**Background**

Builders of machine tools carry long ball screws at both ends. A fixed unit at the motor end takes all the thrust. They need a floating support unit for the far end, which keeps the screw on its axis but lets it change length as it warms. The machines are already drilled for the BF 30 mounting sizes. We expect to supply 3,000 units a year.

**Goals**

- Support the screw under a radial load of 2 kN for 10,000 hours at an average of 1,000 rpm, with no greasing. Top speed is 3,000 rpm.
- Survive a single radial overload of 10 kN in any direction without permanent damage or shift.
- Follow screws up to 3 m long that warm by up to 40 °C, and accept an error of 2 mm either way in where the unit is bolted down.
- Allow a worn bearing to be changed while the screw stays in its fixed unit.

**Constraints**

- Screw end: journal 30 mm in diameter and 21 mm long, behind a shoulder 36 mm in diameter. The screw supplier will finish the journal to our drawing.
- Screw axis: 51 mm above the machine bed and 64 mm from a locating shoulder on the bed, each within 0.02 mm. Either end of the unit may go against the shoulder.
- One stock item serves both mountings: on the bed, with two M12 screws 102 mm apart, fitted from above; or against an end wall, with four M10 screws on 102 x 33 mm, the upper pair level with the axis.
- Room: at most 100 mm above the bed and 36 mm along the screw.
- Indoors behind way covers, in oil mist and fine chips, with no coolant jets.

**Design reasoning**

**What the screw asks of its far end**

The unit carries radial load, and no thrust beyond the friction of its own float. Steel grows by 12 millionths per degree, so a 3 m screw that warms by 40 °C grows 0.000012 x 3,000 x 40 = 1.4 mm. With the 2 mm mounting error, the bearing must travel up to 3.4 mm. Either face of the block may point towards the motor, so I allow this either way. The load cases are 2 kN running and 10 kN once, in any radial direction.

**1. The float lies between bearing and block**

There are three places to put the float.

- *Inside the bearing.* A cylindrical roller bearing of this bore lets its rings shift by little more than 1 mm, which is too little.
- *Between journal and inner ring.* The screw's weight always points the same way while the journal turns. A loose inner ring would creep round and wear the journal.
- *Between outer ring and block.* This ring stands still under that load, so it can have a sliding fit. I choose this one.

At a light load of 200 N, friction holds the outer ring with 0.12 x 200 N x 0.031 m = 0.7 N m. The bearing's own drag is estimated at 0.05 N m at most, so the ring should not spin in the block.

**2. One 6206ZZ deep groove bearing**

The next lighter bearing for a 30 mm journal, the 6006, has a static rating of about 8.3 kN and fails the 10 kN case. The 6206 is rated at 11.3 kN static and 19.5 kN dynamic. Its life at 2 kN is (19.5 / 2)³ = 927 million turns, or 15,400 hours at 1,000 rpm.

Two such bearings side by side would need 32 + 2 x 3.4 = 38.8 mm along the screw, over the 36 mm allowed. One is enough.

Each steel shield clears the inner ring by (40.3 - 39.5) / 2 = 0.4 mm. It holds grease in and keeps out chips larger than the gap, without rubbing.

**3. A plain bore, and a circlip on the journal**

The seat runs straight through the block, with no step, lid or stop. A stop could turn screw growth into thrust on the bearing. The screw itself places the bearing: its shoulder pushes the inner ring as it warms, and a DIN 471 circlip, 30 x 1.5, pulls it back as it cools. At 2 kN the sliding force is about 0.12 x 2,000 = 240 N.

The journal's groove is 28.6 mm in diameter and 1.6 mm wide, with its outer wall 17.75 mm from the shoulder. That leaves 17.75 - 16 - 1.5 = 0.25 mm of end play.

The seat is 62 H7 (62.000 to 62.030 mm) and the ring measures 61.987 to 62.000 mm, so the play is 0 to 0.043 mm. A tighter fit could stop the float.

The block is 32 mm thick and the bearing 16 mm wide. A centred bearing can move 8 mm either way before it overhangs. With the bearing centred, the journal's end lies 32 - 8 - 21 = 3 mm inside the block.

**4. A one-piece block, sized at its crown**

A split block with a cap would ease bearing changes, but only 13 mm of metal lies between the seat and each foot hole. An M8 cap screw in a 9 mm hole would leave 2 mm on either side. With a plain bore the whole block slides off anyway, so it stays in one piece.

The thinnest wall around the seat is above it: 89 - 51 - 31 = 7 mm. I treat it as a straight beam with fixed ends and the upward 10 kN at its middle:

- bending moment: 10,000 x 62 / 8 = 77,500 N mm
- section modulus: 32 x 7² / 6 = 261 mm³
- stress: about 300 MPa

Cold-drawn C45 steel yields above 340 MPa. A 6 mm wall would see about 400 MPa. Grey cast iron with a strength of 250 MPa would not do. An aluminium block that warmed by 40 °C would open the seat by a further 0.03 mm or so against the steel ring.

Below the seat there are 20 mm of steel. Outside the 76 mm wide crown the block steps down to 78 mm, which shortens the foot holes by 11 mm.

**5. Two bolt patterns that cross**

Both patterns are 102 mm wide, so each 14 mm foot hole runs through two of the 11 mm face holes. Only one set can be used at a time, which is all the brief needs. Counterbores 20 mm across and 13 mm deep sink the 12 mm high M12 heads by 1 mm.

On an end wall, the 10 mm high heads of ordinary M10 socket screws would stand out from a plain face and make the unit 42 mm along the screw, over the 36 mm allowed. They would have to sink 6 mm, leaving only 3 mm of steel between head and foot hole. I choose low-head M10 screws, DIN 7984, with heads 6 mm high. Counterbores in the front, 18 mm across and 2.5 mm deep, bring the whole to 32 + 6 - 2.5 = 35.5 mm and leave 6.5 mm of steel. The back goes against the wall.

**6. Making the block around its seat**

At 3,000 a year I start from bright flat bar, 90 x 35 mm, sawn 132 mm long. A forging would need dies, and every face would still have to be machined.

1. *Top up:* mill crown and shoulders, then drill and counterbore the foot holes. The step's R0.8 root is left by the cutter's corner. The 65 mm deep holes are pecked.
2. *Back up:* mill the back, drill the face holes and rough the seat and ends. The larger foot holes are already there, so the smaller drill crosses them.
3. *Front up:* mill the front, counterbore the face holes, finish both ends and bore the seat in one clamping. This sets the 64 mm to either end. The jaws grip beside the seat, because pressure on the thin crown would push it out of round.
4. *Base:* grind it last, with the block on an arbor through the seat. The 51 mm is thus measured from the finished bore. It is held to 50.98 to 51.00 mm, because shims under the block can only raise it.
5. *Finish:* deburr, black oxide and oil. The layer is about 1 micron, so the fit hardly changes.

Both mouths of the seat have a 1 mm chamfer to lead the bearing in.

**Bought parts**

- Bearing 6206ZZ, greased for life, complete with cage and shields
- Circlip DIN 471, 30 x 1.5

**Assembly**

1. Wash the block, gauge the seat and oil it.
2. Push the bearing in squarely by its outer ring, to the middle.
3. Check that it slides and turns.
4. Pack the circlip loose beside the unit.

On the machine, the bearing comes out of the block, goes on the journal and is secured with the circlip. The block slides over it and is bolted down last, once the table has been run to and fro to line up both units.

**Check against the brief**

The model that follows ends at the block: the stop pins and the wall opening called for below are not in it, and fall to the machine's builder.

- *Life of 10,000 h at 2 kN:* met by rating, 15,400 h. Grease life is to be tested.
- *3,000 rpm:* met; the bearing's limit with grease is about 10,000 rpm.
- *10 kN overload, up or down:* bearing met, at 11.3 kN. The crown is not shown yet: the estimate of about 300 MPa spreads the load evenly over the block's 32 mm, while the 16 mm wide ring can stand up to 1 + 3.4 = 4.4 mm off centre and load one edge more. That stress has to be worked out before release, and the crown thickened if it is too high; the room leaves 100 - 89 = 11 mm. The crown is then to be tested.
- *10 kN overload, sideways on the bed:* missed where the bed's shoulder does not back the block. Two M12 screws at 80 N m clamp with about 37 kN each, and 2 x 37 x 0.12 = 8.9 kN. Beyond that the block can slip. Stop pins in the bed at the free end would cure it; as the beds are already drilled, the pins' size and holes have to be settled with the builder.
- *10 kN overload, on an end wall:* to be tested. Four M10 screws at about 26 kN each hold 4 x 26 x 0.12 = 12.5 kN, but a sideways load acts 16.5 mm above the middle of the pattern and also twists the block, which uses up part of that margin. If the block slips, stop pins in the wall have to back it.
- *Travel of 3.4 mm either way:* met, 8 mm. Against a solid end wall the journal's end has only 3 mm, so there the bearing is set 1 mm off centre, away from the wall.
- *Bearing change with the screw in place:* met on the bed, given free length beyond the screw's end. Unbolt the block, slide it off, remove the circlip and pull the bearing. Missed against a solid end wall, which must come off first. Such a wall needs an opening behind the seat, wider than the 62 mm bearing, to draw it out through; the buyer is asked whether the machines allow one.
- *Journal and both bolt patterns:* met in size. Bearing and circlip take up 17.75 of the journal's 21 mm, and the holes lie 102 mm apart for M12 and on 102 x 33 mm for M10. The journal's tolerance, which must keep the inner ring tight, has still to be set on its drawing.
- *Axis within 0.02 mm:* for the seat, to be tested by measuring the first blocks. For the screw, missed: at the loosest fit, play alone can shift it by 0.043 / 2 = 0.0215 mm. The bearing's own clearance of up to 0.020 mm adds 0.010 mm, and a base ground to its low limit 0.020 mm more, so the screw can rest 0.0515 mm low. The builder must measure the screw's height at rest and shim the block up until it is right, and again after a bearing change; as shims can only raise it, the base is ground to leave the seat no higher than 51 mm.
- *Room:* met on the bed, 89 mm high and 32 mm along the screw. Met on an end wall with low-head M10 screws, at 35.5 mm; whether these screws can still clamp with 26 kN each has to be tested.
- *Oil mist and fine chips:* to be tested, as chips finer than the shields' 0.4 mm gap can get in. If they do harm, a 6206-2RS with rubbing seals, of the same size, must replace the bearing.

I accept some weak spots. Off the machine, the bearing can be pushed out at either side. The shields do not stop coolant, and black oxide suits indoor use only. The bearing cannot be regreased. The miss on the axis also stays open: the sliding fit and the bearing's clearance let the screw sit up to 0.032 mm off the seat's centre, and a load that lifts it can move it by 0.043 + 0.020 = 0.063 mm. Shims do not cure this movement. A closer seat and a bearing with less clearance have to be worked out, and the buyer is asked whether the 0.02 mm must hold under such loads.

design.py (build123d, millimetres) builds the pieces and their assembly, and ends with product, the parts list, where each made piece names the folder of its shop programs. Its other words: bodies: what moves as one, the first standing still; joints: a tree, each at 0 in the pose drawn; order: each copy with the way it comes from, and how far; show: about six seconds of the product at work; stands: false if it is held, hung or bolted down; mounted: what a wall, door or bench holds; comes_out: pulls right out; beside: lies by the product; part_of: the larger machine; yearly: how many are made in a year; spec: the ratings, loads, sizes and flows of such a product.

FILE: design.py
"""Floating support unit BF30 for a ball screw: a steel block in whose bore a 6206ZZ bearing slides."""
import math

from build123d import *


# Housing, BF30 mounting sizes; the back is like the front, but without counterbores
WIDTH = 128
HEIGHT = 89
THICK = 32
SHOULDER_Z = 78
CROWN_W = 76  # the raised middle
ROOT_R = 0.8  # between crown and shoulder
AXIS_Z = 51  # at most; the base is ground to leave 50.98 to 51.00
SEAT_D = 62.02  # housing seat 6206, 62 H7, straight through; the bearing slides in it
HOLE_PITCH = 102  # foot holes and face holes alike, so they cross
FOOT_HOLE_D = 14  # for ISO 4762 M12
CBORE_D = 20
CBORE_DEPTH = 13
FACE_HOLE_D = 11  # for M10
FACE_CBORE_D = 18  # for low heads, DIN 7984, 16 x 6
FACE_CBORE_DEPTH = 2.5  # the heads stand out by 3.5
FACE_HOLE_DROP = 33  # the upper pair is level with the axis
EDGE_CHAMFER = 0.8
SEAT_CHAMFER = 1
HOLE_CHAMFER = 0.5

FOOT_HOLES_X = (-HOLE_PITCH / 2, HOLE_PITCH / 2)
FACE_HOLES = [(x, z) for x in FOOT_HOLES_X for z in (AXIS_Z, AXIS_Z - FACE_HOLE_DROP)]

# Bearing 6206ZZ, ISO 15
JOURNAL_D = 30  # takes the end of the ball screw
BEARING_D = 61.99  # 62, within ISO 492 normal class
BEARING_W = 16
CORNER_R = 1.2
INNER_LAND_D = 39.5
OUTER_LAND_D = 52
MOUTH_D = 54.5  # the outer ring's opening for a shield
BALLS = 9
BALL_D = 9.525  # 3/8 inch
BALL_CIRCLE = 46
BALL_PLAY = 0.01
CAGE_W = 3.2
CAGE_T = 0.8
SHIELD_T = 0.3
SHIELD_BORE = 40.3  # runs clear of the inner ring
SHIELD_FLAT_D = 49.2
SHIELD_FOOT_D = 50.8  # where the dish comes down to the rim
SHIELD_SINK = 0.4  # below the rings' faces
SHIELD_BEND_R = 0.8
CURL_D = 1.4  # the rolled rim, drawn solid
CURL_CIRCLE = 53.6
NOTCHES = 13
NOTCH_W = 0.7

SHIELD_Z = BEARING_W / 2 - SHIELD_SINK - CURL_D  # the step that a shield sits on
FLOAT = (THICK - BEARING_W) / 2  # each way, with the whole ring still in the seat
PUSH_OUT = (THICK + BEARING_W) / 2  # each way, until the ring has left the block

# Circlip DIN 471 30 x 1.5 for the journal's groove, packed loose and so unsprung
CLIP_T = 1.5
CLIP_BORE = 27.9
CLIP_BACK = 3.5
CLIP_THROW = 0.7  # the ring thins towards its lugs
CLIP_LUG_H = 5
CLIP_LUG_W = 4
CLIP_GAP = 2
CLIP_EYE_D = 2
CLIP_AT = (-15, 42, 0)


def make_housing():
    with BuildPart() as housing:
        with BuildSketch(Plane.XZ) as outline:
            Rectangle(WIDTH, SHOULDER_Z, align=(Align.CENTER, Align.MIN))
            Rectangle(CROWN_W, HEIGHT, align=(Align.CENTER, Align.MIN))
            base, shoulders, crown = outline.vertices().group_by(Axis.Y)
            chamfer(base + shoulders.sort_by(Axis.X)[::3] + crown, EDGE_CHAMFER)
            fillet(outline.vertices().sort_by_distance((0, SHOULDER_Z))[:2], ROOT_R)
        extrude(amount=THICK / 2, both=True)
        chamfer(housing.faces().filter_by(Plane.XZ).edges(), EDGE_CHAMFER)

        # Foot holes, counterbored from the shoulders
        with Locations([(x, 0, SHOULDER_Z) for x in FOOT_HOLES_X]):
            CounterBoreHole(FOOT_HOLE_D / 2, CBORE_D / 2, CBORE_DEPTH)
        mouths = housing.edges(Select.LAST).filter_by(GeomType.CIRCLE).group_by(Axis.Z)
        chamfer(mouths[-1], HOLE_CHAMFER)  # the mouths in the ground base are only deburred

        # Bearing seat
        with Locations(Plane.XZ), Locations((0, AXIS_Z)):
            Hole(SEAT_D / 2)
        chamfer(housing.edges(Select.LAST).filter_by(GeomType.CIRCLE), SEAT_CHAMFER)

        # Face holes, counterbored from the front
        with Locations(Plane.XZ.offset(THICK / 2)), Locations(FACE_HOLES):
            CounterBoreHole(FACE_HOLE_D / 2, FACE_CBORE_D / 2, FACE_CBORE_DEPTH)
        mouths = housing.edges(Select.LAST).group_by(Axis.Y)
        chamfer(mouths[0] + mouths[-1], HOLE_CHAMFER)
    return housing.part


def make_outer_ring():
    with BuildPart() as ring:
        with BuildSketch(Plane.XZ) as section:
            with Locations((OUTER_LAND_D / 2, 0)):
                Rectangle((BEARING_D - OUTER_LAND_D) / 2, BEARING_W, align=(Align.MIN, Align.CENTER))
            fillet(section.vertices().group_by(Axis.X)[-1], CORNER_R)
            with Locations((BALL_CIRCLE / 2, 0)):  # raceway
                Circle((BALL_D + BALL_PLAY) / 2, mode=Mode.SUBTRACT)
            with Locations((0, SHIELD_Z + BEARING_W / 2), (0, -SHIELD_Z - BEARING_W / 2)):  # shield steps
                Rectangle(MOUTH_D, BEARING_W, mode=Mode.SUBTRACT)
            with Locations((CURL_CIRCLE / 2, 0)), GridLocations(0, 2 * SHIELD_Z + CURL_D, 1, 2):  # rim grooves
                Circle(CURL_D / 2, mode=Mode.SUBTRACT)
        revolve(axis=Axis.Z)
    return ring.part


def make_inner_ring():
    with BuildPart() as ring:
        with BuildSketch(Plane.XZ) as section:
            with Locations((JOURNAL_D / 2, 0)):
                Rectangle((INNER_LAND_D - JOURNAL_D) / 2, BEARING_W, align=(Align.MIN, Align.CENTER))
            fillet(section.vertices().group_by(Axis.X)[0], CORNER_R)
            with Locations((BALL_CIRCLE / 2, 0)):  # raceway
                Circle((BALL_D + BALL_PLAY) / 2, mode=Mode.SUBTRACT)
        revolve(axis=Axis.Z)
    return ring.part


def make_ball():
    with BuildPart() as ball:
        Sphere(BALL_D / 2)
    return ball.part


def make_cage():  # two wavy strips and their rivets, drawn as one
    pocket_r = BALL_D / 2 + BALL_PLAY
    with BuildPart() as cage:
        Cylinder((BALL_CIRCLE + CAGE_W) / 2, 2 * CAGE_T)
        with PolarLocations(BALL_CIRCLE / 2, BALLS):
            Sphere(pocket_r + CAGE_T, rotation=(0, 90, 0))
            Sphere(pocket_r, rotation=(0, 90, 0), mode=Mode.SUBTRACT)
        Cylinder((BALL_CIRCLE + CAGE_W) / 2, BEARING_W, mode=Mode.INTERSECT)
        Hole((BALL_CIRCLE - CAGE_W) / 2)
    return cage.part


def make_shield():  # one at each side
    lip_r, low, high = (SHIELD_BORE + SHIELD_T) / 2, SHIELD_T / 2, CURL_D - SHIELD_T / 2
    with BuildPart() as shield:
        with BuildSketch(Plane.XZ):
            with BuildLine():
                FilletPolyline((lip_r, low), (lip_r, high), (SHIELD_FLAT_D / 2, high), (SHIELD_FOOT_D / 2, low),
                               (CURL_CIRCLE / 2, low), radius=SHIELD_BEND_R)
            trace(line_width=SHIELD_T)
            with Locations((CURL_CIRCLE / 2, CURL_D / 2)):
                Circle(CURL_D / 2)
        revolve(axis=Axis.Z)
        with BuildSketch(Plane.XY.offset(CURL_D / 3)):
            with PolarLocations(CURL_CIRCLE / 2, NOTCHES):
                Rectangle(CURL_D + NOTCH_W, NOTCH_W)
        extrude(amount=CURL_D, mode=Mode.SUBTRACT)
    return shield.part


def make_circlip():
    bore_r, eye_x = CLIP_BORE / 2, (CLIP_GAP + CLIP_LUG_W) / 2
    eye_y = math.sqrt((bore_r + CLIP_LUG_H - CLIP_EYE_D) ** 2 - eye_x**2)
    with BuildPart() as circlip:
        with BuildSketch():
            with Locations((0, -CLIP_THROW)):
                Circle(bore_r + CLIP_BACK - CLIP_THROW)
            Rectangle(CLIP_GAP + 2 * CLIP_LUG_W, CLIP_BORE, align=(Align.CENTER, Align.MIN))
            Circle(bore_r + CLIP_LUG_H, mode=Mode.INTERSECT)
            Circle(bore_r, mode=Mode.SUBTRACT)
            Rectangle(CLIP_GAP, CLIP_BORE, align=(Align.CENTER, Align.MIN), mode=Mode.SUBTRACT)
            with Locations((-eye_x, eye_y), (eye_x, eye_y)):
                Circle(CLIP_EYE_D / 2, mode=Mode.SUBTRACT)
        extrude(amount=CLIP_T)
    return circlip.part


if __name__ == "__main__":
    bearing_at = Location((0, 0, AXIS_Z), (90, 0, -90))
    ball, shield = make_ball(), make_shield()
    assembly = Compound(children=[
        Location() * make_housing(),  # Housing-1
        bearing_at * make_outer_ring(),  # Bearing outer ring-1
        bearing_at * make_inner_ring(),  # Bearing inner ring-1
        bearing_at * make_cage(),  # Bearing cage-1
        *[bearing_at * place * ball for place in PolarLocations(BALL_CIRCLE / 2, BALLS)],  # Bearing ball
        *[bearing_at * Rot(0, turn, 0) * Pos(0, 0, SHIELD_Z) * shield for turn in (0, 180)],  # Bearing shield
        Location(CLIP_AT) * make_circlip(),  # Circlip-1
    ])

BEARING = "deep groove ball bearing 6206ZZ, 30 x 62 x 16, 19.5 kN"
STILL = ["Bearing outer ring-1", "Bearing shield-1", "Bearing shield-2"]
# Cage and balls, which go round at 0.4 of the screw's speed, move with the inner ring
TURNING = ["Bearing inner ring-1", "Bearing cage-1", *[f"Bearing ball-{n + 1}" for n in range(BALLS)]]
ON_AXIS = {"at": [0, 0, AXIS_Z], "axis": [0, 1, 0]}

product = {
    "name": "Ball screw floating support unit BF30",
    "yearly": 3000,
    "part_of": "ball screw axis of a machine tool",
    "pieces": {
        "Housing": {"folder": "housing", "material": "steel C45", "finish": "blackened steel"},
        "Bearing outer ring": {"bought": BEARING, "material": "bearing steel 100Cr6", "finish": "ground steel"},
        "Bearing inner ring": {"bought": BEARING, "material": "bearing steel 100Cr6", "finish": "ground steel"},
        "Bearing ball": {"bought": BEARING, "material": "bearing steel 100Cr6", "finish": "polished steel"},
        "Bearing cage": {"bought": BEARING, "material": "steel DC01", "finish": "steel"},
        "Bearing shield": {"bought": BEARING, "material": "steel DC01", "finish": "#cfc7a3 plated steel"},
        "Circlip": {"bought": "shaft circlip DIN 471 30 x 1.5, groove 28.6 x 1.6", "material": "spring steel",
                    "finish": "blackened spring steel"},
    },
    "bodies": {"housing": ["Housing-1"], "outer ring": STILL, "inner ring": TURNING},
    "joints": [
        # The seat has no stops: the machine's screw sets the bearing's place, and without the screw
        # it pushes out at either face
        {"name": "float", "type": "turn-slide", "on": "housing", "moves": "outer ring", **ON_AXIS,
         "range": [-PUSH_OUT, PUSH_OUT], "comes_out": True},
        {"name": "spin", "type": "hinge", "on": "outer ring", "moves": "inner ring", **ON_AXIS},
    ],
    "order": [
        {"put": ["Housing-1"]},
        {"put": STILL + TURNING, "from": [0, -1, 0], "travel": THICK},
        {"put": ["Circlip-1"], "from": [0, 0, 1], "travel": 10},
    ],
    "beside": ["Circlip-1"],
    "stands": False,  # bolted to the machine bed
    "mounted": ["Housing-1"],
    "show": [
        {"move": {"spin": 360}, "seconds": 1.5, "steady": True},
        {"move": {"spin": 720, "float.slide": -FLOAT}, "seconds": 1.5, "steady": True},
        {"move": {"spin": 1200, "float.slide": FLOAT}, "seconds": 2, "steady": True},
        {"move": {"spin": 1440, "float.slide": 0}, "seconds": 1, "steady": True},
    ],
    "spec": {
        "size": [WIDTH, THICK, HEIGHT],
        "grams": 1870,
        "mates": [["Housing-1", "BF 30"], ["Housing-1", "housing seat 6206"], ["Bearing inner ring-1", "bearing 6206"]],
        "loads": [{"on": "Bearing inner ring-1", "newtons": 11300, "way": way}  # static radial rating
                  for way in ([0, 0, -1], [0, 0, 1], [1, 0, 0])],
    },
}
